Subject: Welding robot arm for our frame cells

Hello,

We build welding cells for makers of farm-machine frames, and need a six-axis, floor-mounted robot arm for arc welding. We expect to take 300 a year.

The arm must carry 6 kg at the tool face, with the load's centre up to 60 mm ahead of that face and 50 mm off its axis. We need 2280 mm of reach from the column's axis to the tool face. The arm must swing through at least 270° about its column, and the torch must turn at least 300° either way. The three axes that carry the arm must reach 90°/s, and the three that aim the torch 150°/s. A taught point should be found again within 0.1 mm.

We weld inside frames. The last 300 mm, held straight, must pass an opening of 250 by 150 mm. The torch's cable is 36 mm thick and snags on clamps, so it has to stay within the arm's outline from the back of the forearm to the tool.

These faces are fixed. The floor plate has M16 bolts on a 345 mm square. The torch mount centres on a 68 mm spigot, with ten M4 screws and two 4 mm pins equally spaced on a 56 mm circle. An 8 kg wire feeder sits near the elbow, on four M8 screws, 70 by 44 mm apart.

Our control cabinet has six drives for 220 V AC servo motors and takes 5.38 kVA in all. Our lifting gear limits the arm to 270 kg.

The cells are indoors, with grinding dust and spatter. We ask for IP40 on the body and IP54 on the wrist. If the control fails, the three axes that carry the arm must come to rest without damage to its main structure.

Regards,
Cell engineering

**Design reasoning**

**What full stretch asks**

The hard case is the arm held straight out with torch and feeder on it. I set the shoulder 175 mm ahead of the column, the upper arm at 730 mm, and the forearm axis 279 mm above the elbow with 1248.5 mm to the wrist centre. Elbow to wrist is then √(279² + 1248.5²) = 1279 mm. With the tool face 96.1 mm further on and pointing outward, the reach is 175 + 730 + 1279 + 96 = 2280 mm.

My mass estimate gives 855 N m at the shoulder and 325 at the elbow, without the feeder. The feeder's pad lies 385 mm from the elbow axis, so it adds at most 8 × 9.81 × 1.115 = 88 N m and 30 N m. I need 943 and 355 N m continuously.

**Where the motors sit**

The elbow motor could stay at the shoulder and work through a parallel link. At the elbow it weighs 3.6 kg and costs 3.6 × 9.81 × 0.73 = 26 N m, under 3% of the shoulder's load. A link adds two joints and limits how far the arm folds, so the motor goes on the elbow.

Shoulder and column share one size of 2.4 kW, 7.7 N m motor. Each axis has a brake and an absolute encoder. With 85% efficiency:

- J1, column: a 30:100 spur pair and a hollow 36.75:1 cycloidal reducer make 122.5:1, for 802 N m. The column lifts nothing. I put the stretched arm's inertia near 180 kg m², so 90°/s in 0.4 s asks about 700 N m.
- J2, shoulder: the column's ratio would give 802 N m here, short of 943. At 161:1 it gives 1054 N m, and the reducer is rated at 1078. Full speed of 135°/s turns the motor at 3620 rpm, against 4500 allowed.
- J3, elbow: 3.2 N m through 153:1 gives 416 N m. The reducer's 412 is the limit, against 355 needed.

The main bearings are inside these reducers, so the arm needs no others at these three joints.

**A wrist that leaves the middle free**

The torch cable wants the forearm's axis. Three nested drive tubes from motors at the elbow would crowd that space, so only J4, the forearm's roll, is driven from the elbow. The J5 and J6 motors lie beside the axis, in the forearm.

A fork would hold the wrist from both sides. The forearm cover already reaches 165 mm to one side of the axis, and a second cheek built like the first would start 79 mm out on the other. That is 244 mm before the cheek has any thickness, and its bearing and cover would pass 250. I use one side beam. The last 300 mm then measures 227 by 125 mm.

Behind the wrist the cable runs in an aluminium tube of 41.25 mm bore, held in acetal bushes of 41.05 mm. The wrist leads twist round the outside of that tube, so the torch cable can be changed without touching them. The cable then crosses about 250 mm beside the beam and leaves through the 44 mm bore of the tool flange.

J4 has a 400 W motor, a 10:1 gearbox and a 24:90 spur pair: 1.27 × 37.5 × 0.85 = 40 N m. With the wrist bent square, the load asks 9.6 N m, the wrist about 2.5 and the off-centre beam and motors about 8, so 20 in all. The crossed-roller bearing takes 2400 N m of tilt, against 560 at worst.

J5 and J6 have 100 W motors. J5 goes through 10:1, a 20:36 spur pair and a 20:60 bevel pair, 54:1 in all. It gives 14 N m against 13, of which the reaction of J6's drive is 1. J6 runs on a rod inside J5's hollow shaft, turns the corner by a mitre pair and ends in a like bevel pair, 27:1 in all. It gives 7 N m, and a 6 kg load 50 mm off axis asks 2.9. Belts would need no grease, but they can't turn the two right angles to J6.

**Castings, and what stays light**

At 300 a year, sand patterns pay and die-casting tools don't. Base and turntable are grey iron, where mass does little harm. The upper arm is ductile iron, cored, with side walls of 8 mm. Even the shoulder's full 2690 N m peak puts only a little over 30 MPa on its slim middle. The castings from the elbow outward are of A356 aluminium, because each kilogram there loads two axes.

The reducer's pilot and the motor's throat are bored in one set-up at both shoulder and elbow, so the input gear runs true. Covers that need only flat faces and pockets are milled from plate. Spur gears are turned and hobbed from 16MnCr5, then case-hardened.

**Stopping a runaway**

The controller's limits come first. Behind them, J1 has a buffer on a 28 mm steel pin that meets a post on the base. Stall gives 2400 / 0.16 = 15 kN, or about 250 MPa at the pin's neck, where C45 yields above 300. A runaway bends the pin, which is then replaced. At J2 and J3, blocks with polyurethane pads stand on hollow dowels round their screws, so the screws aren't the first to shear. Stall there gives about 20 and 9 kN, against 53 and 28 kN that a single dowel bears. The elbow touches a flat floor just past 120° of lean, so the shoulder's front block meets the arm at 115°, 5° after its travel ends. The pad gives 5 mm at 142 mm from the axis, which is 2°, and the arm is held at 117°. A like block stands behind.

**Leads**

The motors' leads rise through a 52 mm bore in the column, where they twist instead of wrapping. Those for J3 to J6 continue in one conduit through the upper arm, with a free loop at each joint. Their combs and grommets are slit, so leads go in with their plugs on. The encoder battery has a cover of its own on the connector plate, and its cell is changed with the power room shut.

**Building and reaching it**

The turntable goes onto the base with its reducer, then come the J1 and J2 motors, the stops and the upper arm. The elbow is built on a bench with both its drives. Its J4 mesh is set by an eccentric pin before it meets the arm. The wrist is also a bench unit: its bevel gears are shimmed, its spur meshes set, and it slides into the motor housing. Cables and the torch tube go in before the covers close. The last cover is a sheet under the base, put on while the arm hangs and bedded in sealant, because the casting is left rough there. It laps the foot plate by 12 mm between the feet, and the sealant also fills the 0.8 mm left at them. The feet and the bell's mouth are as cast and can be out by more than that, so the sheet's edge is filed to each casting before it is bedded. A wrist motor comes out through the forearm cover, while its gearbox comes out with the wrist.

**Check against the brief**

- Payload and feeder: met in continuous torque at five axes, on estimated masses. At J5 it isn't shown: 14 N m against 13 leaves only 1 for errors in those masses and for the torch cable's stiffness, which is to be tested. If that is too little, J5 needs a higher gearbox ratio, for which its speed has room.
- Reach: met, 2280 mm.
- Travel: met, 310° at the column against 270, and 360° either way at the torch against 300.
- Speed: met, 106, 135 and 128°/s for the arm against 90; 168, 324 and 504°/s for the torch against 150.
- Finding a point within 0.1 mm: missed when an axis reverses. With 0.02 mm in each mesh, J5 has 1.5 minutes from the bevels, 1.3 from the spurs and 0.6 from the gearbox, 3.4 in all. At a torch tip 400 mm away that is 0.4 mm. J6 has 5.2 minutes, and its thin rod winds up about 6.5 more at rated torque. The controller must therefore bring every axis to a taught point from the same side, which costs some cycle time, and 0.1 mm is to be tested that way. The play comes of keeping the wrist slim and its middle free, and the miss stays open: the buyer must be asked whether a one-sided approach will do. If not, J5 and J6 need preloaded gears, and so does J4, which has 2 minutes of play.
- Opening: met, 227 by 125 mm against 250 by 150.
- Torch cable: it fits, with 41 mm at the narrowest. Whether it stays within the outline beside the beam when the wrist bends slightly is to be tested. With the wrist bent square it's missed: the cable stands off the axis by its bend radius, and the outline leaves 62 − 18 = 44 mm, too tight for 36 mm of cable. A guard there, or less bend at J5, has to be worked out.
- Floor, tool and feeder faces: met, with 18 mm holes for M16 on a 345 mm square, a 68 mm spigot with ten M4 and two 4 mm pin holes on 56 mm, and four M8 at 70 by 44 mm.
- Mass: met, 238 kg against 270.
- Cabinet: 220 V and six drives are met, one for each motor. The motors' ratings add up to 6.4 kW, so 5.38 kVA holds only if they don't all work at rating together, which isn't shown. To be summed, then tested on a welding cycle; if it's too much, the controller must cut the accelerations.
- IP40: missed. The sheet under the base closes the bell to the 8 mm gap between its feet, but fifteen leads leave the column's bore, and ten enter the conduit, through open mouths. How to close both mouths round leads that go in with their plugs on has to be worked out before release, and the model doesn't have it.
- IP54 at the wrist: to be tested. It has lip seals, gaskets and sealant.
- Control failure: to be tested. The stops hold at stall, and the shoulder's front one holds the arm at 115 + 2 = 117° of lean, short of the 120° at which the elbow nears the floor. A runaway, about 68 kN at the shoulder, is to be tested, once the stress in the upper arm's stop lug is worked out. J4 to J6 have no hard stops; J4 needs one, as an overrun twists its leads.
- 300 a year: suits the processes chosen.

Two more weak spots remain. The hollow shaft's bearings have no static reserve if J5 and J6 peak together, so the controller must keep those peaks apart, or the cartridge needs larger bearings. The upper arm and turntable have heavy places fed through thin walls, so they are cast with chills, and I'll section the first of each.

design.py (build123d, millimetres) builds the pieces and their assembly, and ends with product, the parts list, where each made piece names the folder of its shop programs. Its other words: bodies: what moves as one, the first standing still; joins: how the copies of a body hold; joints: a tree, each at 0 in the pose drawn; couples: gears, screws, belts and cables; cables: drawn only; order: each copy with the way it comes from, and how far; show: about six seconds of the product at work; stands: false if it is held, hung or bolted down; mounted: what a wall, door or bench holds; yearly: how many are made in a year; spec: the ratings, loads, sizes and flows of such a product; drives: what moves each axis; tools: tool points with their payload. Part 1 of 5:

FILE: design.py
"""Six-axis hollow-wrist welding robot: 6 kg payload, 2280 mm reach to the flange."""

import functools
import math
from typing import NamedTuple

from build123d import *


# ---------------------------------------------------------------- axes
SHOULDER_X, SHOULDER_Z = 175, 494.6
UPPER_ARM, ELBOW_OFFSET, FOREARM, FLANGE_X = 730, 279, 1248.5, 96.1
X, Y, Z = Vector(1, 0, 0), Vector(0, 1, 0), Vector(0, 0, 1)
# Each piece is drawn about the joint that it belongs to.
FLOOR = Pos(0, 0, 0)
SHOULDER = Pos(SHOULDER_X, 0, SHOULDER_Z)
ELBOW = SHOULDER * Pos(0, 0, UPPER_ARM)
ROLL = ELBOW * Pos(0, 0, ELBOW_OFFSET)
WRIST = ROLL * Pos(FOREARM, 0, 0)
ALONG_X, ALONG_Y = Plane.YZ, Plane((0, 0, 0), X, Y)

# ---------------------------------------------------------------- shop sizes
DRAFT = 1.5  # degrees, on all sand patterns
PLAY, WIDE_PLAY, CLOSE_PLAY = 0.04, 0.16, 0.02  # come off the diameter of a pilot: where both faces are turned or bored, where a wide one is milled, and where it centres a gear
LIP = 0.6  # a shaft seal's lip is drawn so far into its shaft
GROOVE = (2.7, 1.5)  # width and depth of the recess for a 2 mm O-ring on a face: squeezed 25%, filled 78%
PITCH = {3: 0.5, 4: 0.7, 5: 0.8, 6: 1, 8: 1.25, 10: 1.5, 12: 1.75, 14: 2}
CLEARANCE = {3: 3.4, 4: 4.5, 5: 5.5, 6: 6.6, 8: 9, 10: 11, 12: 13.5, 14: 15.5}
COUNTERBORE = {3: 6.5, 4: 8, 5: 10, 6: 11, 8: 15, 10: 17.5, 12: 20, 14: 24}
HEAD = {3: (5.5, 2.5), 4: (7, 3), 5: (8.5, 4), 6: (10, 5), 8: (13, 6), 10: (16, 8), 12: (18, 10), 14: (21, 12)}  # ISO 4762: head, key
PLUG = {10: (1, 14, 8), 16: (1.5, 21, 12)}  # DIN 908: pitch, collar, thread length
KEYWAY = {10: (3, 6.4), 14: (5, 9.3), 19: (6, 12.3), 22: (6, 13.8)}  # DIN 6885: width, depth from the axis
CONDUIT, GLAND_SOCKET = 34.5, 16  # corrugated conduit NW 29, and how deep it sits in a gland; its ten leads fill 55% of the bore
GLAND_THREAD, GLAND_PITCH, GLAND_DEPTH, GLAND_FLOOR, GLAND_BORE = 36, 1.5, 10, 8, 29
GLAND_BEND, GLAND_FOOT = 36, 9  # the angled gland: radius of its bend, and where that begins
CABLE_GRIP = 0.5  # combs and grommets are so much smaller than their leads
COMB_MOUTH = {3.5: 2.381, 5: 2.381, 6: 3.969, 7.5: 4.763, 8.5: 4.763, 10.5: 6.35, 12: 6.35}  # by lead: the slot through which it snaps into a comb from the side
STOP_DOWEL = {8: (8.5, 12, 16), 10: (10.5, 16, 20)}  # by screw: bore, outside and length of the hardened hollow dowel round it, which takes a stop's blow
SLOT_TRAVEL = 0.5  # of two dowels, one stands in a slot that lets it lie so much nearer to the other, or further off
ECCENTRIC, THROW = (4, 6, 6), 0.3  # the pin that sets a spur pair's centres, and which retaining compound then locks and seals: shank, head, and the length of each
SLIDING_HOLE = {4: 4.8, 5: 5.8}  # ISO 273 coarse, in the plates that those pins shift
GREASE_WAY, GREASE_O_RING = 8, 12  # a drilling through a reducer's output, and the O-ring round it
EARTH_WASHER, EARTH_LUG = 0.5, 0.8
ZERO_MARK = (1.587, 0.5)  # width and depth of the ticks by which J5 and J6 are zeroed


# ---------------------------------------------------------------- sketches
def polar(radius, angle, centre=(0, 0)):
    return centre[0] + radius * math.cos(math.radians(angle)), centre[1] + radius * math.sin(math.radians(angle))


def ring(count, circle, start=0, centre=(0, 0)):
    return [polar(circle / 2, start + 360 * k / count, centre) for k in range(count)]


def grid(across, high, centre=(0, 0)):
    return [(centre[0] + a * across / 2, centre[1] + b * high / 2) for a, b in ((1, 1), (-1, 1), (-1, -1), (1, -1))]


def on_x(x, points):
    return [Vector(x, a, b) for a, b in points]


def on_y(y, points):
    return [Vector(a, y, b) for a, b in points]


def on_z(z, points):
    return [Vector(a, b, z) for a, b in points]


def at_x(x):
    return Plane.YZ.offset(x)


def at_y(y):
    return Plane.XZ.offset(-y)


def at_z(z):
    return Plane.XY.offset(z)


def band(circles, inset=0):
    """The face inside a band laid anticlockwise round circles (x, y, r); a negative r bends it inward, 0 is a corner."""
    circles = [(Vector(x, y), r - inset) for x, y, r in circles]
    normals = []
    for (a, ra), (b, rb) in zip(circles, circles[1:] + circles[:1]):
        normals.append(math.atan2((b - a).Y, (b - a).X) - math.acos((ra - rb) / (b - a).length))
    edges = []
    for k, (centre, r) in enumerate(circles):
        def spot(angle, centre=centre, r=r):
            return centre + Vector(math.cos(angle), math.sin(angle)) * r
        turn = (normals[k] - normals[k - 1]) % math.tau if r > 0 else -((normals[k - 1] - normals[k]) % math.tau)
        if r:
            edges.append(Edge.make_three_point_arc(spot(normals[k - 1]), spot(normals[k - 1] + turn / 2), spot(normals[k])))
        edges.append(Edge.make_line(spot(normals[k]), spot(normals[k], *circles[(k + 1) % len(circles)])))
    return Face(Wire(edges))


def rounded(corners, inset=0):
    """A polygon of corners (x, y) or (x, y, radius), listed anticlockwise."""
    circles = []
    for before, (x, y, *radius), after in zip(corners[-1:] + corners[:-1], corners, corners[1:] + corners[:1]):
        here, r = Vector(x, y), radius[0] if radius else 0
        a, b = (Vector(*before[:2]) - here).normalized(), (Vector(*after[:2]) - here).normalized()
        centre = here + (a + b).normalized() * (r / math.sin(math.acos(a.dot(b)) / 2)) if r else here
        circles.append((centre.X, centre.Y, r if b.cross(a).Z > 0 else -r))
    return band(circles, inset)


def oblong(a0, a1, b0, b1, radius=0):
    return rounded([(a0, b0, radius), (a1, b0, radius), (a1, b1, radius), (a0, b1, radius)])


def disc(d, centre=(0, 0)):
    return Face(Wire.make_circle(d / 2, Plane((*centre, 0))))


def involute(module, teeth, backlash):
    """One flank from root to tip, as (radius, angle from the tooth's middle); 20 degree pressure angle."""
    pitch, pressure = module * teeth / 2, math.radians(20)
    base, root, tip = pitch * math.cos(pressure), pitch - 1.25 * module, pitch + module
    half = (math.pi * module / 2 - backlash) / (2 * pitch) + math.tan(pressure) - pressure
    low = max(base, root)
    flank = [(r, half - math.tan(a := math.acos(base / r)) + a) for r in (low + (tip - low) * t for t in (0, 0.25, 0.6, 1))]
    return flank if low == root else [(root, flank[0][1]), *flank]


def spur_outline(module, teeth, backlash):
    flank = involute(module, teeth, backlash)
    tooth = [(r, -a) for r, a in flank] + flank[::-1]
    return Face(Wire.make_polygon([polar(r, math.degrees(a) + 360 * k / teeth) for k in range(teeth) for r, a in tooth]))


def broken(profile, size=0.5):
    """A turned profile (radius, place along the axis), with a lead-in chamfer on each square outside corner."""
    points, out = [Vector(*p) for p in profile], []
    sense = sum(a.cross(b).Z for a, b in zip(points, points[1:] + points[:1]))
    for before, here, after in zip(points[-1:] + points[:-1], points, points[1:] + points[:1]):
        a, b = before - here, after - here
        square = here.X > 0 and abs(a.dot(b)) < 1e-6 and b.cross(a).Z * sense > 0
        cut = min(size, a.length * 0.3, b.length * 0.3)
        out += [here + a.normalized() * cut, here + b.normalized() * cut] if square else [here]
    return [(round(p.X, 4), round(p.Y, 4)) for p in out]


# ---------------------------------------------------------------- solids
def turned(profile, plane=Plane.XY):
    """A profile (radius, height[, corner radius]) revolved about the plane's normal."""
    with BuildPart() as part:
        revolve(Plane(plane.origin, plane.x_dir, -plane.y_dir) * rounded(list(profile)), Axis(plane.origin, plane.z_dir))
    return part.part


def tube(inner, outer, start, end, plane=Plane.XY):
    return turned([(inner / 2, start), (outer / 2, start), (outer / 2, end), (inner / 2, end)], plane)


def slab(sketch, plane, height, edge=0, draft=0):
    """A sketch extruded from a plane, narrowing by its draft, with a radius on the far edge."""
    face, way = plane * sketch, plane.z_dir * math.copysign(1, height)
    with BuildPart() as part:
        extrude(face if face.normal_at().dot(way) > 0 else -face, abs(height), taper=draft)
        if edge:
            fillet(part.faces().sort_by(Axis(plane.origin, way))[-1].edges(), edge)
    return part.part


def drafted(sketch, plane, up, down, edge=0):
    """A cast shape that is widest at the parting plane."""
    edges = edge if isinstance(edge, tuple) else (edge, edge)
    with BuildPart() as part:
        add(slab(sketch, plane, up, edges[0], DRAFT))
        add(slab(sketch, plane, -down, edges[1], DRAFT))
    return part.part


def keyway(bore, start, end, plane=Plane.XY):
    width, depth = KEYWAY[bore]
    return slab(oblong(0, depth, -width / 2, width / 2), plane.offset(start), end - start)


# ---------------------------------------------------------------- holes and screws
def way_of(spot, way):
    return (spot * Pos(way)).position - spot.position


class Holes(NamedTuple):
    """Like holes. points: their mouths; way: out of the metal; steps: (diameter, depth); over: cleared above the mouth."""
    points: list
    way: Vector
    steps: list
    pitch: float = 0  # the last step but one is tapped
    fit: bool = False  # H7: reamed or bored
    lead: float = 0  # chamfer at the mouth
    over: float = 0
    point: float = 0  # height of the drill's cone, where it is drawn

    def seen_from(self, frame, own):
        """The same holes for a piece that is drawn about another origin."""
        move = frame.inverse() * own
        return self._replace(points=[(move * Pos(p)).position for p in self.points], way=way_of(move, self.way))

    def reversed(self):
        return self._replace(points=[p - self.way * self.steps[-1][1] for p in self.points], way=-self.way)

    def solids(self):
        r, top = self.steps[0][0] / 2, 0
        profile = [(0, self.over), (r + self.lead, self.over)]
        if self.lead:
            profile += [(r + self.lead, 0)] * bool(self.over) + [(r, -self.lead)]
        for k, (d, depth) in enumerate(self.steps):
            if depth > top:
                profile += [(d / 2, -top)] * bool(k) + [(d / 2, -depth)]
                top = depth
        cutter = turned((profile + [(0, -top - self.point)])[::-1])
        return [Plane(p, z_dir=self.way).location * cutter for p in self.points]

    def threads(self):
        d, depth = self.steps[-2]
        return [{"male": False, "d": d, "pitch": self.pitch, "from": list(p), "to": list(p - self.way * depth)} for p in self.points]


def tapped(points, way, size, depth, through=False, pitch=None, spot=None):
    pitch = pitch or PITCH[size]
    steps = [(size, depth), (round(size - pitch + 0.001, 1), depth if through else depth + 2 * pitch)]
    return Holes(points, way, [spot] + steps if spot else steps, pitch, over=4 if spot else 0)


def seat(point, way, *steps, lead=1):
    return Holes([Vector(point)], way, list(steps), fit=True, lead=lead)


def plug_hole(point, way, size, wall, sunk):
    return tapped([Vector(point) + way * sunk], way, size, wall + sunk, True, PLUG[size][0], (PLUG[size][1] + 2, sunk))


def taper_plug_hole(point, way, wall):
    """M10x1, for a plug that seals in its thread and lies flush."""
    return Holes([Vector(point)], way, [(10, 11), (9, wall)], 1, over=1)


def o_ring_recess(point, way, bore):
    return Holes([Vector(point)], way, [(bore + 2 * GROOVE[0], GROOVE[1])])


def o_ring_pocket(point, way, bore):
    """Round a grease way; its wall backs the ring."""
    return Holes([Vector(point)], way, [(bore + 4, GROOVE[1])])


def groove(start, end, way, width, depth):
    """A milled slot between two points on its floor."""
    floor = Plane(Vector(start), Vector(end) - Vector(start), way)
    return slab(band([(0, 0, width / 2), ((Vector(end) - Vector(start)).length, 0, width / 2)]), floor, depth)


def dowel_holes(points, way, d, depth):
    return Holes(points, way, [(d, depth), (d - (0.2 if d < 13 else 0.5), depth + 1.5)], fit=True, lead=0.3)


class DowelSlot(NamedTuple):
    """Takes the dowel at point, and lies along the line to the other dowel: that one places the piece, and this one only clocks it."""
    point: Vector
    other: Vector
    way: Vector
    d: float
    depth: float
    lead: float = 0.3

    def section(self, depth=0, grown=0):
        plane = Plane(self.point - self.way * depth, self.other - self.point, self.way)
        return plane * band([(side * SLOT_TRAVEL, 0, (self.d + PLAY) / 2 + grown) for side in (-1, 1)])

    def solids(self):
        with BuildPart() as cutter:
            extrude(self.section(self.depth), self.depth, self.way)
            loft([self.section(self.lead), self.section(0, self.lead)], ruled=True)
        return [cutter.part]


def comb_cuts(x, thick, leads):
    """The holes of a comb that lies on x, and by width the mouths that open them to its rim. leads: (diameter, y, z, way out)."""
    holes = [Holes(on_x(x + thick, [(y, z) for d, y, z, _ in leads if d == size]), X, [(size - CABLE_GRIP, thick)]) for size in sorted({d for d, *_ in leads})]
    mouths = {width: [on_x(x, [polar(d / 2 + 7, way, (y, z)), (y, z)]) for d, y, z, way in leads if COMB_MOUTH[d] == width] for width in sorted({COMB_MOUTH[d] for d, *_ in leads})}
    return holes, mouths


def comb(outline, x, thick, holes, mouths):
    with BuildPart() as part:
        add(slab(outline, at_x(x), thick))
        drill(*holes)
        add([groove(*line, X, width, thick) for width, lines in mouths.items() for line in lines], mode=Mode.SUBTRACT)
    return part.part


def eccentric_slot(point, angle):
    """For the head of an eccentric pin, in a plate across x; it lies square to the line of centres, which runs at that angle."""
    return band([(*polar(1, angle + side, (point.Y, point.Z)), ECCENTRIC[1] / 2 + 0.02) for side in (90, -90)])


class Screws(NamedTuple):
    """Like screws. points: where they enter their threads; way: toward the heads; grip: what lies under a head."""
    frame: Location
    size: int
    length: int
    points: list
    way: Vector
    grip: float
    countersunk: bool = False

    def clear(self, sunk=0, over=0):
        steps = [(COUNTERBORE[self.size], sunk)] * bool(sunk) + [(CLEARANCE[self.size], self.grip + sunk)]
        lead = (2.24 * self.size - CLEARANCE[self.size]) / 2 if self.countersunk else 0
        return Holes([p + self.way * (self.grip + sunk) for p in self.points], self.way, steps, lead=lead, over=over)

    def tap(self, through=0):
        return tapped(self.points, self.way, self.size, through or math.ceil(self.length - self.grip + 1.5 * PITCH[self.size]), bool(through))

    def sliding(self):
        return self.clear()._replace(steps=[(SLIDING_HOLE[self.size], self.grip)])

    def dowel_seats(self, side=1):
        """For a hollow dowel round each screw: in the piece with the threads, or with side -1 in the piece that they hold."""
        _, outside, length = STOP_DOWEL[self.size]
        return dowel_holes(self.points, self.way * side, outside, length / 2 + 0.5)._replace(point=0.18 * outside)

    def hollow_dowels(self):
        bore, outside, length = STOP_DOWEL[self.size]
        dowel = turned(broken([(bore / 2, -length / 2), (outside / 2, -length / 2), (outside / 2, length / 2), (bore / 2, length / 2)]))
        return [self.frame * place(p, self.way) * dowel for p in self.points]

    def moved(self, frame, spot):
        """The screws of a piece that stands at a spot in a frame."""
        return self._replace(frame=frame, points=[(spot * Pos(p)).position for p in self.points], way=way_of(spot, self.way))

    def copies(self):
        screw = make_countersunk_screw(self.size, self.length) if self.countersunk else make_cap_screw(self.size, self.length)
        return [self.frame * Plane(p + self.way * self.grip, z_dir=self.way).location * screw for p in self.points]


def earthing(frame, points, way, length=8):
    """Earth screws, each with a toothed washer on bare metal and the lug of one wire."""
    return Screws(frame, 4, length, points, way, EARTH_WASHER + EARTH_LUG)


def drill(*groups):
    """Takes holes out of the part that is being built."""
    for holes in groups:
        add(holes.solids(), mode=Mode.SUBTRACT)


def place(point, way, x_dir=None):
    return Plane(origin=Vector(point), x_dir=x_dir, z_dir=way).location


# ---------------------------------------------------------------- standard parts
def hex_socket(key, top, depth):
    return slab(Face(Wire.make_polygon(ring(6, key / math.cos(math.pi / 6)))), at_z(top), -depth)


@functools.cache
def make_cap_screw(size, length):
    (head, key), tip = HEAD[size], min(0.12 * size, 0.6)
    with BuildPart() as part:
        add(turned([(0, -length), (size / 2 - tip, -length), (size / 2, tip - length), (size / 2, 0), (head / 2, 0), (head / 2, 0.9 * size), (head / 2 - 0.09 * size, size), (0, size)]))
        add(hex_socket(key, size, 0.55 * size), mode=Mode.SUBTRACT)
    return part.part


@functools.cache
def make_countersunk_screw(size, length):
    with BuildPart() as part:
        add(turned([(0, -length), (0.38 * size, -length), (size / 2, 0.12 * size - length), (size / 2, -0.62 * size), (1.12 * size, 0), (0, 0)]))
        add(hex_socket(0.625 * size, 0, 0.45 * size), mode=Mode.SUBTRACT)
    return part.part


@functools.cache
def make_set_screw(size, length):
    with BuildPart() as part:
        add(turned([(0, -length), (0.35 * size, -length), (size / 2, 0.15 * size - length), (size / 2, 0), (0, 0)]))
        add(hex_socket(size / 2, 0, 0.4 * length), mode=Mode.SUBTRACT)
    return part.part


def set_screw(hole, shaft, size, length):
    """A set screw in its hole, with its tip on a shaft of that radius."""
    return place(hole.points[0] + hole.way * (shaft + length - hole.points[0].dot(hole.way)), hole.way) * make_set_screw(size, length)


def make_plug(size):
    _, collar, length = PLUG[size]
    with BuildPart() as part:
        add(turned(broken([(0, -length), (size / 2, -length), (size / 2, 0), (collar / 2, 0), (collar / 2, 3), (0, 3)])))
        add(hex_socket(size / 2, 3, 5), mode=Mode.SUBTRACT)
    return part.part


def taper_plug(frame, hole):
    return frame * place(hole.points[0] - hole.way, hole.way) * make_set_screw(10, 8)


def make_dowel(d, length):
    return turned(broken([(0, 0), (d / 2, 0), (d / 2, length), (0, length)], 0.1 * d))


def make_eccentric_pin():
    """Its shank points to -z, and its head stands off the axis toward +x."""
    shank, head, length = ECCENTRIC
    with BuildPart() as part:
        add(turned([(0, -length), (shank / 2 - 0.4, -length), ((shank - CLOSE_PLAY) / 2, 0.4 - length), ((shank - CLOSE_PLAY) / 2, 0), (0, 0)]))
        add(turned([(0, 0), (head / 2, 0), (head / 2, length - 0.5), (head / 2 - 0.5, length), (0, length)], Plane((THROW, 0, 0))))
        add(hex_socket(3, length, 3), mode=Mode.SUBTRACT)
    return part.part


def eccentric_place(frame, point, angle):
    """In the middle of its travel."""
    return frame * place(point, -X, (0, *polar(1, angle + 90)))


def dowels(frame, points, way, d, length):
    """Pins, each with its middle on a point."""
    return [frame * place(Vector(p) - way * length / 2, way) * make_dowel(d, length) for p in points]


def make_ring(bore, outside, width):
    """A washer, shim, spacer or standoff, or a reducer's main bearing."""
    return tube(bore, outside, 0, width)


def race(radius, width, depth):
    """The row of balls, drawn as a bead of the outer ring in a groove of the inner."""
    return [(radius, 0.3 * width), (radius - depth, 0.42 * width), (radius - depth, 0.58 * width), (radius, 0.7 * width)] if depth else []


def make_inner_ring(bore, outside, width, track=0):
    land = (bore + 0.32 * (outside - bore)) / 2
    return turned([(bore / 2 + 0.3, 0), (land, 0), *race(land, width, track), (land, width), (bore / 2 + 0.3, width), (bore / 2, width - 0.3), (bore / 2, 0.3)])


def make_outer_ring(bore, outside, width, track=0):
    split, shield = bore + 0.32 * (outside - bore) + 0.1, outside - 0.32 * (outside - bore)
    return turned([(split / 2, 0.3), (shield / 2, 0.3), (shield / 2, 0), (outside / 2 - 0.3, 0), (outside / 2, 0.3), (outside / 2, width - 0.3), (outside / 2 - 0.3, width), (shield / 2, width), (shield / 2, width - 0.3),
                   (split / 2, width - 0.3), *race(split / 2, width, track)[::-1]])


def make_lip_seal(shaft, outside, width):
    """Its back lies on z = 0; the lip and the open side face the grease."""
    middle = (shaft + outside) / 4
    return turned([(shaft / 2 + 0.4, 0), (outside / 2 - 0.3, 0), (outside / 2, 0.3), (outside / 2, width - 0.3), (outside / 2 - 0.3, width), (middle + 0.6, width), (middle + 0.6, 1.2), (middle - 0.6, 1.2), (middle - 0.6, width - 0.5), (shaft / 2 - LIP, width - 0.5), (shaft / 2 - LIP, width - 1.5)])


def make_o_ring(bore, cord):
    with BuildPart() as part:
        Torus((bore + cord) / 2, cord / 2)
    return part.part


def face_o_ring(frame, point, way, bore):
    return frame * place(Vector(point) - way * GROOVE[1] / 2, way) * make_o_ring(bore, 2)


def gland_foot(top):
    with BuildPart() as part:
        add(turned([(GLAND_BORE / 2, -GLAND_DEPTH, 1), (GLAND_THREAD / 2, -GLAND_DEPTH), (GLAND_THREAD / 2, 0), (20, 0), (20, top), (GLAND_BORE / 2, top)]))
        add(slab(Face(Wire.make_polygon(ring(6, 48.5))) - disc(GLAND_THREAD), at_z(0.5), 7))
    return part.part


def gland_socket(floor):
    """Takes the conduit's end, which stands on that plane."""
    return turned([(GLAND_BORE / 2, -4), (20, -4), (20, 1), (23, 1), (23, GLAND_SOCKET, 2), (CONDUIT / 2, GLAND_SOCKET), (CONDUIT / 2, 0), (GLAND_BORE / 2, 0)], floor)


def make_conduit_gland():
    with BuildPart() as part:
        add([gland_foot(GLAND_FLOOR - 4), gland_socket(at_z(GLAND_FLOOR))])
    return part.part


ANGLED_FLOOR = Plane((0, GLAND_BEND + 4, GLAND_FOOT + GLAND_BEND), X, Y)


def make_angled_gland():
    """Bends toward +y; it swivels in its nut."""
    with BuildPart() as part:
        add(gland_foot(GLAND_FOOT))
        revolve(at_z(GLAND_FOOT) * (disc(GLAND_THREAD) - disc(GLAND_BORE)), Axis((0, GLAND_BEND, GLAND_FOOT), -X), 90)
        add(gland_socket(ANGLED_FLOOR))
    return part.part


# ---------------------------------------------------------------- servo motors: flange on z = 0, shaft along +z, plugs toward +y
class Motor(NamedTuple):
    frame: int
    pilot: tuple  # diameter, height
    circle: int
    screw: int
    flange: int
    stator: int
    brake: int
    encoder: tuple  # diameter, length
    shaft: tuple  # diameter, length
    plug: tuple  # diameter, height

    def holes(self, centre=(0, 0)):
        return ring(4, self.circle, 45, centre)

    def section(self):
        """The square frame, hollowed at its corners for the screws."""
        half, relief = self.frame / 2, self.circle / 2 / math.sqrt(2) - 0.6 * HEAD[self.screw][0] - 0.5
        corner = [(half, relief - 0.06 * half), (half - 0.06 * half, relief), (relief, relief, 0.06 * half), (relief, half - 0.06 * half), (relief - 0.06 * half, half)]
        return rounded([(*polar(math.hypot(x, y), math.degrees(math.atan2(y, x)) + 90 * k), *r) for k in range(4) for x, y, *r in corner])

    def terminals(self):
        """Where the power lead and the encoder lead plug in."""
        return Vector(0, self.frame / 2 + self.plug[1], -0.85 * self.stator), Vector(0, self.encoder[0] / 2 + 0.3 * self.plug[1], -self.stator - self.brake - self.encoder[1] / 2)


BIG_MOTOR = Motor(130, (110, 5), 145, 8, 12, 140, 47, (72, 50), (22, 55), (36, 47))
J3_MOTOR = Motor(80, (70, 3), 90, 6, 8, 90, 30, (62, 22), (19, 35), (18, 12))
J4_MOTOR = Motor(60, (50, 3), 70, 5, 8, 66, 28, (50, 20), (14, 28), (16, 10))
WRIST_MOTOR = Motor(40, (30, 2.5), 46, 3, 5, 56, 26, (36, 18), (8, 16), (12, 8))


def cut_cooling_grooves(start, end):
    """Leaves ribs along the large motor that is being built."""
    with Locations((0, 0, (start + end) / 2)), PolarLocations(BIG_MOTOR.frame / 2, 4), GridLocations(0, 17, 1, 4):
        Box(6, 7, end - start, mode=Mode.SUBTRACT)


@functools.cache
def make_stator(motor):
    half, (shaft, _), (plug, high) = motor.frame / 2, motor.shaft, motor.plug
    with BuildPart() as part:
        add(slab(oblong(-half, half, -half, half, 0.12 * half), Plane.XY, -motor.flange))
        add(slab(motor.section(), at_z(-motor.flange), motor.flange - motor.stator))
        add(tube(0, motor.pilot[0] - CLOSE_PLAY, 0, motor.pilot[1]))
        if motor is BIG_MOTOR:
            cut_cooling_grooves(-motor.stator, -motor.flange - 7)
        add(turned([(0, half - 3), (plug / 2 + 2, half - 3), (plug / 2 + 2, half + 0.6 * high), (plug / 2 - 3, half + 0.6 * high), (plug / 2 - 3, half + high), (0, half + high)], Plane((0, 0, motor.terminals()[0].Z), X, Y)))
        add(tube(0, shaft + 4.1, -motor.stator, motor.pilot[1]), mode=Mode.SUBTRACT)
        add(tube(0, half + 1, 8 - motor.stator, -motor.flange - 4), mode=Mode.SUBTRACT)
        drill(Holes(on_z(0, motor.holes()), Z, [(CLEARANCE[motor.screw], motor.flange)]))
    return part.part


@functools.cache
def make_rotor(motor):
    (shaft, length), tail = motor.shaft, -motor.stator - motor.brake - motor.encoder[1] / 2
    drum, back, front = motor.frame / 4, 8.5 - motor.stator, -motor.flange - 4.5
    shoulder = motor.pilot[1] + 5
    with BuildPart() as part:
        add(turned([(0, tail), (shaft / 2 + 2, tail), (shaft / 2 + 2, back), (drum, back), (drum, front), (shaft / 2 + 2, front), (shaft / 2 + 2, shoulder), (shaft / 2 - 0.01, shoulder), (shaft / 2 - 0.01, length - 0.5), (shaft / 2 - 0.5, length), (0, length)]))
        if shaft in KEYWAY:
            add(shaft_key(shaft, shoulder + 2, length - 2))
    return part.part


def shaft_key(shaft, start, end):
    width, depth = KEYWAY[shaft]
    return slab(oblong(0, depth - 0.3, 0.015 - width / 2, width / 2 - 0.015), at_z(start), end - start)


@functools.cache
def make_brake(motor):
    with BuildPart() as part:
        add(slab(motor.section(), at_z(-motor.stator), -motor.brake, 0.015 * motor.frame))
        if motor is BIG_MOTOR:
            cut_cooling_grooves(8 - motor.stator - motor.brake, -motor.stator)
            add(tube(0, 26, 60, 77, Plane((0, 0, 15 - motor.stator - motor.brake), X, Y)))  # the brake's own socket
        add(tube(0, motor.shaft[0] + 4.1, -motor.stator - motor.brake, -motor.stator), mode=Mode.SUBTRACT)
    return part.part


@functools.cache
def make_encoder(motor):
    (d, length), front, socket = motor.encoder, -motor.stator - motor.brake, motor.terminals()[1]
    with BuildPart() as part:
        add(slab(disc(d), at_z(front), -length, 0.08 * d))
        add(tube(0, 0.55 * motor.plug[0], d / 4, socket.Y, Plane((0, 0, socket.Z), X, Y)))
        add(tube(0, motor.shaft[0] + 4.1, front - length / 2 - 0.5, front), mode=Mode.SUBTRACT)
    return part.part


# ---------------------------------------------------------------- planetary gearboxes: face on z = 0, shaft along +z; their planets stay undrawn
class Gearbox(NamedTuple):
    motor: Motor
    length: int
    pilot: tuple  # diameter, height
    shaft: tuple  # diameter, length
    screws: Screws

    def collar(self):
        """Radius and height of the shoulder that a pinion stands on."""
        return self.shaft[0] / 2 + 1, self.pilot[1] + 2


J4_GEARBOX = Gearbox(J4_MOTOR, 75, (40, 5), (14, 35), Screws(FLOOR, 5, 12, on_z(0, ring(4, 52, 45)), Z, 4))
WRIST_GEARBOX = Gearbox(WRIST_MOTOR, 52, (24, 2), (10, 32), Screws(FLOOR, 3, 8, on_z(0, ring(4, 34, 45)), Z, 3))


def make_gearbox_case(box):
    half, room, bore, pilot = box.motor.frame / 2, box.motor.pilot[0] / 2, box.collar()[0] + 0.05, (box.pilot[0] - CLOSE_PLAY) / 2
    with BuildPart() as part:
        add(turned(broken([(bore, box.pilot[1]), (pilot, box.pilot[1]), (pilot, 0), (half, 0), (half, -box.length), (room, -box.length), (room, -14), (bore, -14)])))
        add(slab(oblong(-half, half, -half, half, 0.12 * half) - disc(2 * room), at_z(-box.length), 12))
        drill(box.screws.tap())
    return part.part


def make_gearbox_output(box):
    (shaft, length), (collar, shoulder), (driver, reach) = box.shaft, box.collar(), box.motor.shaft
    drum, back, socket = box.motor.pilot[0] / 2 - 0.5, 12 - box.length, KEYWAY.get(driver, (0, driver / 2))[1] + 0.5
    with BuildPart() as part:
        add(turned([(0, length), (shaft / 2 - 0.5, length), (shaft / 2 - 0.01, length - 0.5), (shaft / 2 - 0.01, shoulder), (collar, shoulder), (collar, -14.1), (drum, -14.1), (drum, back), (socket, back), (socket, reach + 0.5 - box.length), (0, reach + 0.5 - box.length)]))
        add(shaft_key(shaft, length - 20, length - 1))
    return part.part


# ---------------------------------------------------------------- cycloidal reducers; their discs and cranks stay undrawn
class Cycloid(NamedTuple):
    """Sizes along the axis run from the output's face toward the motor."""
    plane: Plane
    face: float
    output: float  # diameter of the output's pilot
    body: float  # diameter of the case and of its pilot
    start: float
    end: float
    flange: tuple  # diameter, from, to

    def bearing(self):
        return self.output - 16, self.output + 14, 12

    def bearings(self):
        return [self.plane.offset(z).location * make_ring(*self.bearing()) for z in (self.start + 8, self.end - 14)]

    def seal(self):
        return self.plane.offset(self.start).location * make_lip_seal(self.output, self.bearing()[1], 7)

    def o_ring(self):
        return self.plane.offset(self.flange[2] + 3.5).location * make_o_ring(self.body - 3, 2)


def make_reducer_case(unit, screws, sunk=0):
    (flange, near, far), pilot, bore = unit.flange, (unit.body - CLOSE_PLAY) / 2, unit.bearing()[1] / 2
    outside = [(flange / 2, near)] if near == unit.start else [(unit.body / 2, unit.start), (unit.body / 2, near), (flange / 2, near)]
    groove = [(pilot, far + 2.1), (unit.body / 2 - 1.55, far + 2.1), (unit.body / 2 - 1.55, far + 4.9), (pilot, far + 4.9)]
    pins = [(bore, unit.end - 14), (bore - 9, unit.end - 14), (bore - 9, unit.start + 20), (bore, unit.start + 20)]
    with BuildPart() as part:
        add(turned(broken([(bore, unit.start), *outside, (flange / 2, far), (pilot, far), *groove, (pilot, unit.end), (bore, unit.end), *pins]), unit.plane))
        drill(screws.clear(sunk))
    return part.part


def make_reducer_output(unit, holes, bore, inside):
    pilot, journal = (unit.output - WIDE_PLAY) / 2, unit.bearing()[0] / 2 - 0.03
    profile = [(bore / 2, unit.face), (pilot - 1, unit.face), (pilot, unit.face + 1), (pilot, unit.start + 7.95), (journal, unit.start + 7.95), (journal, unit.end - 1.95), (pilot - 2, unit.end - 1.95), (pilot - 2, unit.end + 2), *inside]
    with BuildPart() as part:
        add(turned(profile, unit.plane))
        drill(*holes)
    return part.part


def make_input_gear(motor, reach):
    """The reducer's own input gear, bored and keyed for the motor's shaft; drawn on the motor's axis."""
    (shaft, length), start = motor.shaft, motor.pilot[1] + 5
    with BuildPart() as part:
        add(turned(broken([(shaft / 2, start), (shaft / 2 + 9, start), (shaft / 2 + 9, length + 6), (shaft / 2, length + 6), (shaft / 2, reach), (0, reach), (0, length + 1), (shaft / 2, length + 1)])))
        add(keyway(shaft, start, length + 1), mode=Mode.SUBTRACT)
        drill(input_gear_hole(motor))
    return part.part


def input_gear_hole(motor):
    return tapped([Vector(-motor.shaft[0] / 2 - 9, 0, motor.shaft[1] - 12)], -X, 6, 10, True)


# ================================================================ base
FOOT_HOLES, FOOT_CENTRES, FOOT_PAD, FOOT_TOP, FOOT_STEP = grid(345, 345), ring(4, 436, 45), 100, 31, 194
BASE_PARTING, BASE_WALL, BASE_TOP, BASE_CEILING = 22, 10, 200, 176
BASE_FLARE = [(184, BASE_PARTING), (165, 48), (149, 78), (137.5, 111), (131, 141), (128, 170)]
BOX_REAR, BOX_HALF, BOX_TOP, BOX_BLEND = -262, 96, 158, 9
BOX_OPENING = (-72, 72, 38, 140)
POST = (-256, -138, -28, 28)
POST_TOP = 232
BOX_ROOF, POST_NOSE = 18, 30  # the roof and the post's front wall lead the J1 stop's blow into the bell
CABLE_TUBE = 60
J1_UNIT = Cycloid(Plane.XY, 196, 180, 208, 202, 266, (246, 202, 259))
J1_CARRIER_SCREWS = Screws(FLOOR, 12, 40, on_z(J1_UNIT.face, [polar(68, 120 * k + a) for k in range(3) for a in (-22, 0, 22)]), -Z, J1_UNIT.face - BASE_CEILING)
J1_DOWEL = on_z(J1_UNIT.face, [polar(68, 300)])
J1_DRAIN_WAY, J1_DRAIN_R, J1_DRAIN_Z, NECK_R = Vector(*polar(1, 60)), 52, 186, 100.3  # the old grease leaves under the reducer
J1_DRAIN = J1_DRAIN_WAY * J1_DRAIN_R + Z * J1_UNIT.face
ZERO_PIN, J1_ZERO_AT = 8, (-152, 0)  # J1 to J3 are zeroed with a pin through two reamed holes
TUBE_SCREWS = Screws(FLOOR, 5, 14, on_z(BASE_CEILING, ring(4, 78, 45)), -Z, 5)
PANEL, PANEL_THICK, PANEL_Z = (180, 126), 4.76, 89
PANEL_FACE = BOX_REAR - PANEL_THICK
PANEL_SCREWS = Screws(FLOOR, 5, 12, on_x(BOX_REAR, [(y, PANEL_Z + z) for y in (-82, 82) for z in (-55, 0, 55)]), -X, PANEL_THICK)
POWER_AT, POWER_HOLES, POWER_CUTOUT = (0, 118), (130, 32), (112, 35)  # bulkhead housing of size 24B
SIGNAL_AT, SIGNAL_HOLES, SIGNAL_CUTOUT = (-54, 58), (27, 27), 29  # MIL-DTL-26482, shell 18
POWER_BACK, SIGNAL_BACK = 20, 12  # how far the inserts reach in
POWER_SCREWS = Screws(FLOOR, 4, 8, on_x(PANEL_FACE, grid(*POWER_HOLES, POWER_AT)), -X, 4)
SIGNAL_SCREWS = Screws(FLOOR, 3, 6, on_x(PANEL_FACE, grid(*SIGNAL_HOLES, SIGNAL_AT)), -X, 2)
# The cell sits outside the plate under a cover of its own, so that it is changed with the power room shut
BOARD, BOARD_HOLES, BOARD_CENTRE, STANDOFF = (42, 82, 1.6), (33, 73), (20, 53.5), 12
BOARD_PLUG, BOARD_CELL = (-12, -26), 5
BOARD_PLACE = place((BOX_REAR - STANDOFF, *BOARD_CENTRE), -X, -Z)
CELL_TIE = [(BOARD_CELL + 6 * s, 23.25 * s) for s in (1, -1)]  # holes for a tie round the cell's holder; the tie has no piece
BOARD_SCREWS = Screws(FLOOR, 3, 8, on_z(0, grid(*BOARD_HOLES)), Z, BOARD[2]).moved(FLOOR, BOARD_PLACE)
CELL_COVER, CELL_ROOM, CELL_COVER_AT = (106, 57, 33), (88, 52, 30), (BOARD_CENTRE[0], BOARD_CENTRE[1] + 4)
CELL_COVER_SCREWS = Screws(FLOOR, 4, 40, on_x(PANEL_FACE, ring(2, 97, 0, CELL_COVER_AT)), -X, CELL_COVER[2])
CELL_LEAD, CELL_LEAD_AT, CELL_GROMMET = 2.5, (32, 78.5), 6
EARTH_SCREW = earthing(FLOOR, on_x(BOX_REAR, [(62, 91)]), X, 6)
BASE_EARTH_SCREW = earthing(FLOOR, on_z(BASE_CEILING, [(-68, 0)]), -Z)
LEADS = {  # diameter, y and z where each leaves its socket, and the angle at which its mouth opens in the comb
    **{name: (d, y, POWER_AT[1] + 14 - d / 2, 90) for name, d, y in (("base earth", 3.5, 47), ("J1 power", 12, 34), ("J1 brake", 5, 20), ("J3 power", 10.5, 2), ("J5 power", 7.5, -18), ("J6 power", 7.5, -32))},
    **{name: (d, y, POWER_AT[1] - 14 + d / 2, 270) for name, d, y in (("J2 power", 12, 20), ("J2 brake", 5, 6), ("earth", 3.5, -6), ("J4 power", 8.5, -20))},
    **{f"J{axis} encoder": (6, *polar(5.5, way, (SIGNAL_AT[0], SIGNAL_AT[1] + high)), way) for axis, high, way in ((1, 8.5, 0), (3, 0, 0), (6, -8.5, 0), (4, 8.5, 180), (5, 0, 180), (2, -8.5, 180))},
}
COMB = [(-66, 42, 3), (-42, 42, 3), (-42, 101, 5), (35, 101, 5), (35, 82, 5), (55, 82, 5), (55, 135, 3), (-66, 135, 3)]  # takes the leads' pull off the sockets
COMB_THICK, COMB_SPACER, COMB_WASHER = 9, 40, 0.8
COMB_X = BOX_REAR + COMB_SPACER
COMB_SCREWS = Screws(FLOOR, 4, 55, on_x(BOX_REAR, [(y, 91) for y in (-54, 44)]), X, COMB_SPACER + COMB_THICK + COMB_WASHER)
LABEL = (82, 66, 0.76)
BASE_COVER, BASE_COVER_Z = (366, 340.6, 1.9), BASE_PARTING - 14  # closes the bell from below: diameter between the feet, where it laps the foot plate, and at the feet, where it fits inside the bell's mouth; thickness. It is bedded in sealant, which has no piece
BASE_COVER_SCREWS = Screws(FLOOR, 4, 8, on_z(BASE_COVER_Z, ring(4, 356)), -Z, BASE_COVER[2])
BASE_HOLES = {
    "floor": Holes(on_z(FOOT_TOP, FOOT_HOLES), Z, [(18, FOOT_TOP)]),
    "reducer": seat((0, 0, BASE_TOP), Z, (J1_UNIT.output, BASE_TOP - J1_UNIT.face)),
    "tube": seat((0, 0, J1_UNIT.face), Z, (CABLE_TUBE, J1_UNIT.face - BASE_CEILING), lead=0),
    "dowel": dowel_holes(J1_DOWEL, Z, 8, 11),
    "carrier": J1_CARRIER_SCREWS.clear().reversed(),
    "tube screws": TUBE_SCREWS.tap(),
    "panel": PANEL_SCREWS.tap(),
    "cover": BASE_COVER_SCREWS.tap(),
    "earth": BASE_EARTH_SCREW.tap(),
    "zero": dowel_holes(on_z(POST_TOP, [J1_ZERO_AT]), Z, ZERO_PIN, 6),
    "drain": Holes([J1_DRAIN], Z, [(GREASE_WAY, J1_UNIT.face - J1_DRAIN_Z)]),
    "drain's O-ring": o_ring_pocket(J1_DRAIN, Z, GREASE_O_RING),
    "drain plug": taper_plug_hole(J1_DRAIN_WAY * NECK_R + Z * J1_DRAIN_Z, J1_DRAIN_WAY, NECK_R - J1_DRAIN_R + 5)._replace(point=2.7),
}


def flare(points, closing):
    """A bell: a smooth curve through (radius, height), closed by straight lines and revolved."""
    with BuildPart() as part:
        with BuildSketch(Plane.XZ):
            with BuildLine():
                Spline(*points)
                Polyline(points[-1], *closing, points[0])
            make_face()
        revolve(axis=Axis.Z)
    return part.part


def foot_plate():
    corner = [(polar(215, 45), 47), (polar(1088, 90), -900)]
    return band([(*polar(math.hypot(*p), math.degrees(math.atan2(p[1], p[0])) + 90 * k), r) for k in range(4) for p, r in corner])


def foot_tops():
    """Each foot's raised top ends in a straight step toward the bell."""
    top = disc(FOOT_PAD, (math.hypot(*FOOT_CENTRES[0]), 0)) & oblong(FOOT_STEP, 300, -60, 60)
    return [Rot(0, 0, 45 + 90 * k) * top.face() for k in range(4)]


def base_outside(stock=0):
    parting = at_z(BASE_PARTING)
    with BuildPart() as part:
        add(flare(BASE_FLARE, [(126.5, 175), (122, 178), (100.5, 178), (100, BASE_TOP + stock), (0, BASE_TOP + stock), (0, BASE_PARTING)]))
        add(slab(oblong(BOX_REAR - 25, -60, -BOX_HALF, BOX_HALF, 18), parting, BOX_TOP - BASE_PARTING, 10, DRAFT))
        fillet([edge for edge in part.edges(Select.NEW) if edge.center().Z > BASE_PARTING + 1], BOX_BLEND)
        add(slab(foot_plate(), parting, -14, 3, DRAFT))
        for centre, top in zip(FOOT_CENTRES, foot_tops()):
            add(slab(disc(FOOT_PAD, centre), parting, -BASE_PARTING - stock, draft=DRAFT))
            add(slab(top, parting, FOOT_TOP - BASE_PARTING + stock, draft=DRAFT))
        add(slab(oblong(*POST, 6), at_z(BOX_TOP - 5), POST_TOP - BOX_TOP + 5, 3, DRAFT))
        split(bisect_by=at_x(BOX_REAR - stock), keep=Keep.TOP)
    return part.part


def base_room(stock=0):
    """Bell, connector box and stop post are hollow."""
    with BuildPart() as part:
        add(flare([(r - BASE_WALL * (1.2 if z < 80 else 1), z) for r, z in BASE_FLARE[:-1]] + [(118.5, 163)], [(114, 168), (92, 168), (86, BASE_CEILING - 3), *[(86, BASE_CEILING)] * (not stock), (0, BASE_CEILING - stock), (0, -10), (170, -10)]))
        add(slab(oblong(BOX_REAR + 15, -80, 9 - BOX_HALF, BOX_HALF - 9, 8), at_z(BASE_PARTING + 9), BOX_TOP - BOX_ROOF - BASE_PARTING - 9, 5, DRAFT))
        add(slab(oblong(*BOX_OPENING, 8), at_x(BOX_REAR - 25), 50))
        add(slab(oblong(POST[0] + 12, POST[1] - POST_NOSE, POST[2] + 11, POST[3] - 11, 6), at_z(BOX_TOP - BOX_ROOF - 6), POST_TOP - BOX_TOP + BOX_ROOF - 5, 4, DRAFT))
        add(tube(0, CABLE_TUBE - 8, 160, BASE_TOP + 25))
    return part.part


def make_base():
    with BuildPart() as part:
        add(base_outside())
        add(base_room(), mode=Mode.SUBTRACT)
        drill(*BASE_HOLES.values())
    return part.part


def make_base_cover():
    lapped, mouth, thick = BASE_COVER
    with BuildPart() as part:
        with BuildSketch(at_z(BASE_COVER_Z - thick)):
            Circle(lapped / 2)
            with Locations(*FOOT_CENTRES):
                Circle(FOOT_PAD / 2 + 0.4, mode=Mode.SUBTRACT)
            Circle(mouth / 2)
        extrude(amount=thick)
        drill(BASE_COVER_SCREWS.clear())
    return part.part


PANEL_HOLES = {
    "power socket": POWER_SCREWS.tap(PANEL_THICK),
    "signal socket": SIGNAL_SCREWS.tap(PANEL_THICK),
    "cover": CELL_COVER_SCREWS.tap(PANEL_THICK),
    "earth": EARTH_SCREW.tap(PANEL_THICK),
    "comb": COMB_SCREWS.tap(PANEL_THICK),
    "standoffs": Holes([p + X * STANDOFF for p in BOARD_SCREWS.points], X, [(4.2, PANEL_THICK)]),
}


def make_connector_plate():
    with BuildPart() as part:
        with BuildSketch(at_x(PANEL_FACE)):
            with Locations((0, PANEL_Z)):
                RectangleRounded(*PANEL, 6)
            with Locations(POWER_AT):
                RectangleRounded(*POWER_CUTOUT, 2, mode=Mode.SUBTRACT)
            add([disc(SIGNAL_CUTOUT, SIGNAL_AT), disc(CELL_GROMMET, CELL_LEAD_AT)], mode=Mode.SUBTRACT)
        extrude(amount=PANEL_THICK)
        drill(PANEL_SCREWS.clear(), *PANEL_HOLES.values())
    return part.part


def cell_cover_outline(size, corner):
    return Pos(CELL_COVER_AT) * oblong(-size[0] / 2, size[0] / 2, -size[1] / 2, size[1] / 2, corner)


def make_battery_cover():
    with BuildPart() as part:
        add(slab(cell_cover_outline(CELL_COVER, 7), at_x(PANEL_FACE), -CELL_COVER[2]))
        add(slab(cell_cover_outline(CELL_ROOM, 5), at_x(PANEL_FACE), -CELL_ROOM[2]), mode=Mode.SUBTRACT)
        drill(CELL_COVER_SCREWS.clear())
    return part.part


def make_battery_grommet():
    bore, neck = (CELL_LEAD - CABLE_GRIP) / 2, CELL_GROMMET / 2 + 0.15
    return turned([(bore, -6), (neck - 0.6, -6), (neck, -5), (neck, 0), (4.5, 0), (4.5, 1.5), (bore, 1.5)])


COMB_HOLES, COMB_MOUTHS = comb_cuts(COMB_X, COMB_THICK, LEADS.values())
COMB_HOLES.append(Holes([p + X * (COMB_SPACER + COMB_THICK) for p in COMB_SCREWS.points], X, [(CLEARANCE[4], COMB_THICK)]))


def make_cable_comb():
    return comb(rounded(COMB), COMB_X, COMB_THICK, COMB_HOLES, COMB_MOUTHS)

def make_power_socket():
    with BuildPart() as part:
        with BuildSketch():
            RectangleRounded(140, 43, 4)
            with GridLocations(*POWER_HOLES, 2, 2):
                Circle(CLEARANCE[4] / 2, mode=Mode.SUBTRACT)
        extrude(amount=POWER_SCREWS.grip)
        add(slab(oblong(-59, 59, -20.5, 20.5, 4), Plane.XY, 26))
        for end in (1, -1):
            pivot, handle = (30 * end, 13), (54 * end, 36)
            add([slab(disc(d, centre), at_y(28.5), 57) for d, centre in ((7, pivot), (7, handle))])
            add([slab(band([(*pivot, 7), (*handle, 4.5)]), at_y(y), 5) for y in (27, -22)])
        add(slab(oblong(-55, 55, -17, 17, 3), at_z(26), -9), mode=Mode.SUBTRACT)
        add(slab(oblong(-52, 52, -16, 16, 2), Plane.XY, -POWER_BACK))
        with Locations((0, 0, 17)), GridLocations(9, 9, 10, 3):
            Cylinder(1.5, 7, align=(Align.CENTER, Align.CENTER, Align.MIN))
    return part.part


def make_signal_socket():
    with BuildPart() as part:
        with BuildSketch():
            RectangleRounded(33.3, 33.3, 3)
            with GridLocations(*SIGNAL_HOLES, 2, 2):
                Circle(1.6, mode=Mode.SUBTRACT)
        extrude(amount=SIGNAL_SCREWS.grip)
        add(turned([(0, -SIGNAL_BACK), (13.8, -SIGNAL_BACK), (13.8, 1), (14.3, 1), (14.3, 13), (12.5, 13), (12.5, 5), (0, 5)]))
        with Locations((0, 0, 5)), Locations(*ring(17, 20), *ring(11, 13), *ring(4, 5)):
            Cylinder(0.5, 6, align=(Align.CENTER, Align.CENTER, Align.MIN))
    return part.part


def make_earth_lug():
    """Crimped ring lug; its barrel points along -x."""
    with BuildPart() as part:
        add(slab(band([(0, 0, 4), (-10, 0, 2)]) - disc(4.3), Plane.XY, EARTH_LUG))
        add(tube(3.6, 4.7, -16, -8, Plane((0, 0, 2.4), Y, X)))
    return part.part


def make_battery_board():
    with BuildPart() as part:
        with BuildSketch():
            Rectangle(*BOARD[:2])
            with GridLocations(*BOARD_HOLES, 2, 2):
                Circle(1.6, mode=Mode.SUBTRACT)
            with Locations(*CELL_TIE):
                Circle(1.3, mode=Mode.SUBTRACT)
        extrude(amount=BOARD[2])
    return part.part


def make_rating_plate():
    with BuildPart() as part:
        with BuildSketch():
            RectangleRounded(*LABEL[:2], 2)
        extrude(amount=LABEL[2])
    return part.part


LEAN = math.radians(DRAFT)
LABEL_PLACE = place((-203, 63 * math.tan(LEAN) - BOX_HALF, BASE_PARTING + 63), (0, -math.cos(LEAN), math.sin(LEAN)), X)

# ================================================================ J1
DECK, DRUM_TOP, DRUM, CHAMBER_TOP = J1_UNIT.flange[2], 334, 252, 322
J1_MODULE, J1_TEETH, J1_PINION_TEETH, J1_BACKLASH = 2, 100, 30, 0.08
J1_MOTOR_ANGLE, J1_MOTOR_Z = 93.6, 372
J1_MOTOR_AT = polar(J1_MODULE * (J1_TEETH + J1_PINION_TEETH) / 2, J1_MOTOR_ANGLE)
J1_MOTOR_PAD = (*(v + side * 67 for v in J1_MOTOR_AT for side in (-1, 1)), 8)
J1_INPUT, J1_INPUT_TOP, J1_GEAR_Z = 88, 290, (287, 307)
GEAR_BEARING, GEAR_BEARING_Z = (100, 125, 13), 308  # steadies the centre gear; its inner ring is pressed on, its outer ring slides
J1_CASE_SCREWS = Screws(FLOOR, 10, 70, on_z(DECK, ring(16, 228)), -Z, DECK - J1_UNIT.start)
J1_GEAR_SCREWS = Screws(FLOOR, 5, 16, on_z(J1_INPUT_TOP, ring(6, 76)), Z, 7)
J1_MOTOR_SCREWS = Screws(FLOOR, 8, 25, on_z(J1_MOTOR_Z, BIG_MOTOR.holes(J1_MOTOR_AT)), Z, BIG_MOTOR.flange)
# The stop's spigot takes the blow, and the screw only keeps it in. The motor's stall (15 kN) leaves the pin straight; a runaway (270 J) bends it 8 degrees at about 47 kN, and it is replaced
J1_STOP_AT, J1_STOP_Z, J1_STOP_PIN, J1_STOP_WASHER = (160, -15), (204, 245), 28, (13, 37, 3)
J1_STOP_COLLAR, J1_STOP_SPIGOT = (40, 4), (32, 34)  # diameter, length
J1_STOP_FLOOR = DECK + J1_STOP_SPIGOT[1] + 0.5
J1_STOP_SCREW = Screws(FLOOR, 12, 110, on_z(J1_STOP_FLOOR, [J1_STOP_AT]), -Z, J1_STOP_FLOOR - J1_STOP_Z[0] + J1_STOP_WASHER[2])
J1_MOTOR_PLACE = place((*J1_MOTOR_AT, J1_MOTOR_Z), -Z, X)
J1_ROTOR_PLACE = J1_MOTOR_PLACE * Rot(0, 0, 180 - J1_MOTOR_ANGLE + 180 / J1_PINION_TEETH)
J1_OUTPUT_HOLES = [J1_CARRIER_SCREWS.tap(), dowel_holes(J1_DOWEL, -Z, 8, 11), Holes([J1_DRAIN], -Z, [(GREASE_WAY, J1_UNIT.end + 2 - J1_UNIT.face)])]
TUBE_O_RING_Z = 208
J1_OUTPUT_INSIDE = [(J1_INPUT / 2 + 0.5, J1_UNIT.end + 2), (J1_INPUT / 2 + 0.5, 228), (30.02, 228), (30.02, TUBE_O_RING_Z + 1.4), (31.55, TUBE_O_RING_Z + 1.4), (31.55, TUBE_O_RING_Z - 1.4), (30.02, TUBE_O_RING_Z - 1.4)]


def make_j1_input():
    with BuildPart() as part:
        add(turned(broken([(31.5, 228.5), ((J1_INPUT - PLAY) / 2, 228.5), ((J1_INPUT - PLAY) / 2, J1_INPUT_TOP), (31.5, J1_INPUT_TOP)])))
        drill(J1_GEAR_SCREWS.tap())
    return part.part


CABLE_TUBE_PROFILE = broken([(26, BASE_CEILING - 5), (45, BASE_CEILING - 5), (45, BASE_CEILING), ((CABLE_TUBE - PLAY) / 2, BASE_CEILING), ((CABLE_TUBE - PLAY) / 2, DRUM_TOP - 2), (26, DRUM_TOP - 2)], 1)


def make_cable_tube():
    with BuildPart() as part:
        add(turned(CABLE_TUBE_PROFILE))
        drill(TUBE_SCREWS.clear())
    return part.part


def cut_teeth(module, teeth, backlash, start, end, plane=Plane.XY):
    """Takes the tooth gaps out of the part that is being built."""
    add(slab(disc(module * (teeth + 4)) - spur_outline(module, teeth, backlash), plane.offset(start), end - start), mode=Mode.SUBTRACT)


J1_TIP, J1_WEB, GEAR_JOURNAL = J1_MODULE * (J1_TEETH + 2) / 2 - 0.05, J1_INPUT_TOP + J1_GEAR_SCREWS.grip, GEAR_BEARING[0] / 2 + 0.01
CENTRE_GEAR_PROFILE = broken([(32, J1_INPUT_TOP), (J1_INPUT / 2, J1_INPUT_TOP), (J1_INPUT / 2, J1_GEAR_Z[0]), (J1_TIP, J1_GEAR_Z[0]), (J1_TIP, J1_GEAR_Z[1]), (53, J1_GEAR_Z[1]), (53, GEAR_BEARING_Z), (GEAR_JOURNAL, GEAR_BEARING_Z), (GEAR_JOURNAL, GEAR_BEARING_Z + 12), (44, GEAR_BEARING_Z + 12), (44, J1_WEB), (32, J1_WEB)])


def make_centre_gear():
    with BuildPart() as part:
        add(turned(CENTRE_GEAR_PROFILE))
        cut_teeth(J1_MODULE, J1_TEETH, J1_BACKLASH, *J1_GEAR_Z)
        drill(J1_GEAR_SCREWS.clear())
    return part.part


J1_PINION_Z, J1_PINION_TIP = (J1_MOTOR_Z - J1_GEAR_Z[1] - 1, J1_MOTOR_Z - J1_GEAR_Z[0] + 1), J1_MODULE * (J1_PINION_TEETH + 2) / 2 - 0.05
J1_PINION_BORE = (10, 56)
J1_PINION_PROFILE = broken([(11, J1_PINION_BORE[0]), (20, J1_PINION_BORE[0]), (20, J1_PINION_Z[0]), (J1_PINION_TIP, J1_PINION_Z[0]), (J1_PINION_TIP, J1_PINION_Z[1]), (15, J1_PINION_Z[1]), (15, J1_PINION_BORE[1]), (11, J1_PINION_BORE[1])])


def make_j1_pinion():
    with BuildPart() as part:
        add(turned(J1_PINION_PROFILE))
        cut_teeth(J1_MODULE, J1_PINION_TEETH, J1_BACKLASH, *J1_PINION_Z)
        add(keyway(22, *J1_PINION_BORE), mode=Mode.SUBTRACT)
        drill(input_gear_hole(BIG_MOTOR))
    return part.part


def stop_sleeve_profile():
    pin, collar, spigot, neck, end = J1_STOP_PIN / 2, J1_STOP_COLLAR[0] / 2, (J1_STOP_SPIGOT[0] - PLAY) / 2, DECK - J1_STOP_COLLAR[1], DECK + J1_STOP_SPIGOT[1]
    return broken([(6.5, J1_STOP_Z[0]), (pin, J1_STOP_Z[0]), (pin, neck - 3), (pin + 1.5, neck), (collar, neck), (collar, DECK), (spigot, DECK), (spigot, end), (6.5, end)])


BUFFER, BUFFER_BORE, BUFFER_FLUTE = 48, J1_STOP_PIN - 0.8, 11.113
BUFFER_FLUTES = ring(12, BUFFER + BUFFER_FLUTE - 3)
BUFFER_PROFILE = broken([(BUFFER_BORE / 2, J1_STOP_Z[0]), (BUFFER / 2, J1_STOP_Z[0]), (BUFFER / 2, J1_STOP_Z[1]), (BUFFER_BORE / 2, J1_STOP_Z[1])], 1)


def make_stop_sleeve():
    with BuildPart() as part:
        add(turned(stop_sleeve_profile()))
    return part.part


def make_buffer():
    with BuildPart() as part:
        add(turned(BUFFER_PROFILE))
        add([slab(disc(BUFFER_FLUTE, centre), at_z(J1_STOP_Z[0]), J1_STOP_Z[1] - J1_STOP_Z[0]) for centre in BUFFER_FLUTES], mode=Mode.SUBTRACT)
    return part.part


# ================================================================ stops of J2 and J3
# Each block stands on two hollow dowels, which bear 53 kN each at J2 and 28 at J3, and the screws in them 42 and 26 more.
# The motors' stall gives 20 and 9 kN; a runaway gives about 68 and 18, and crushes the pad, which is then replaced
PAD, PAD_HOLES = (42, 22, 14), [(-10, 0), (10, 0)]  # one buffer pad serves all; it gives 5 before its screw heads are met
PAD_SCREWS = Screws(FLOOR, 5, 12, on_z(0, PAD_HOLES), Z, 4)
STOP_HEIGHT = 48  # of all the blocks
SHOULDER_STOP = (60, 26)  # one block serves both ends of J2's travel; it stands on y = 0, with its pad on the face x = 0
SHOULDER_STOP_PAD = Plane((0, STOP_HEIGHT - PAD[0] / 2, 0), Y, X).location
SHOULDER_STOP_SCREW = Screws(FLOOR, 10, 65, on_y(0, [(-23, 0), (-46, 0)]), Y, 36)
SHOULDER_STOP_HOLES = [SHOULDER_STOP_SCREW.clear(STOP_HEIGHT - SHOULDER_STOP_SCREW.grip), PAD_SCREWS.moved(FLOOR, SHOULDER_STOP_PAD).tap(), SHOULDER_STOP_SCREW.dowel_seats(-1)]


def make_shoulder_stop():
    length, width = SHOULDER_STOP
    with BuildPart() as part:
        add(slab(oblong(-length, 0, -width / 2, width / 2), at_y(0), -STOP_HEIGHT))
        drill(*SHOULDER_STOP_HOLES)
    return part.part


def make_buffer_pad():
    with BuildPart() as part:
        with BuildSketch():
            RectangleRounded(*PAD[:2], 2)
        extrude(amount=PAD[2])
        drill(PAD_SCREWS.clear(PAD[2] - PAD_SCREWS.grip))
    return part.part


# ================================================================ turntable and J2
J2_UNIT = Cycloid(ALONG_Y, -110, 175, 204, -104, -30, (244, -60, -48))
UPRIGHT_FACE, UPRIGHT_BACK, UPRIGHT_R = J2_UNIT.flange[2], 18, 129
J2_AT = (SHOULDER_X, SHOULDER_Z)
J2_FLANGE, J2_FLANGE_Y, J2_SEAT, J2_RIM = 186, (4, 20), 248, 214
J2_ROOM, J2_THROAT, J2_THROAT_Y = 148, 95, -4  # the throat centres the motor flange, and is bored in one set-up with the reducer's pilot
J2_CASE_SCREWS = Screws(SHOULDER, 10, 25, on_y(UPRIGHT_FACE, ring(12, 226)), -Y, 7)
J2_FLANGE_SCREWS = Screws(SHOULDER, 8, 20, on_y(J2_FLANGE_Y[0], ring(4, 166)), Y, 7.5)
J2_MOTOR_SCREWS = Screws(SHOULDER, 8, 25, on_y(J2_FLANGE_Y[1], BIG_MOTOR.holes()), Y, BIG_MOTOR.flange)
J2_MOTOR_PLACE = SHOULDER * place((0, J2_FLANGE_Y[1], 0), -Y, -X)
LUGS, LUG_END = [(x, 278) for x in (-69, 69)], 173
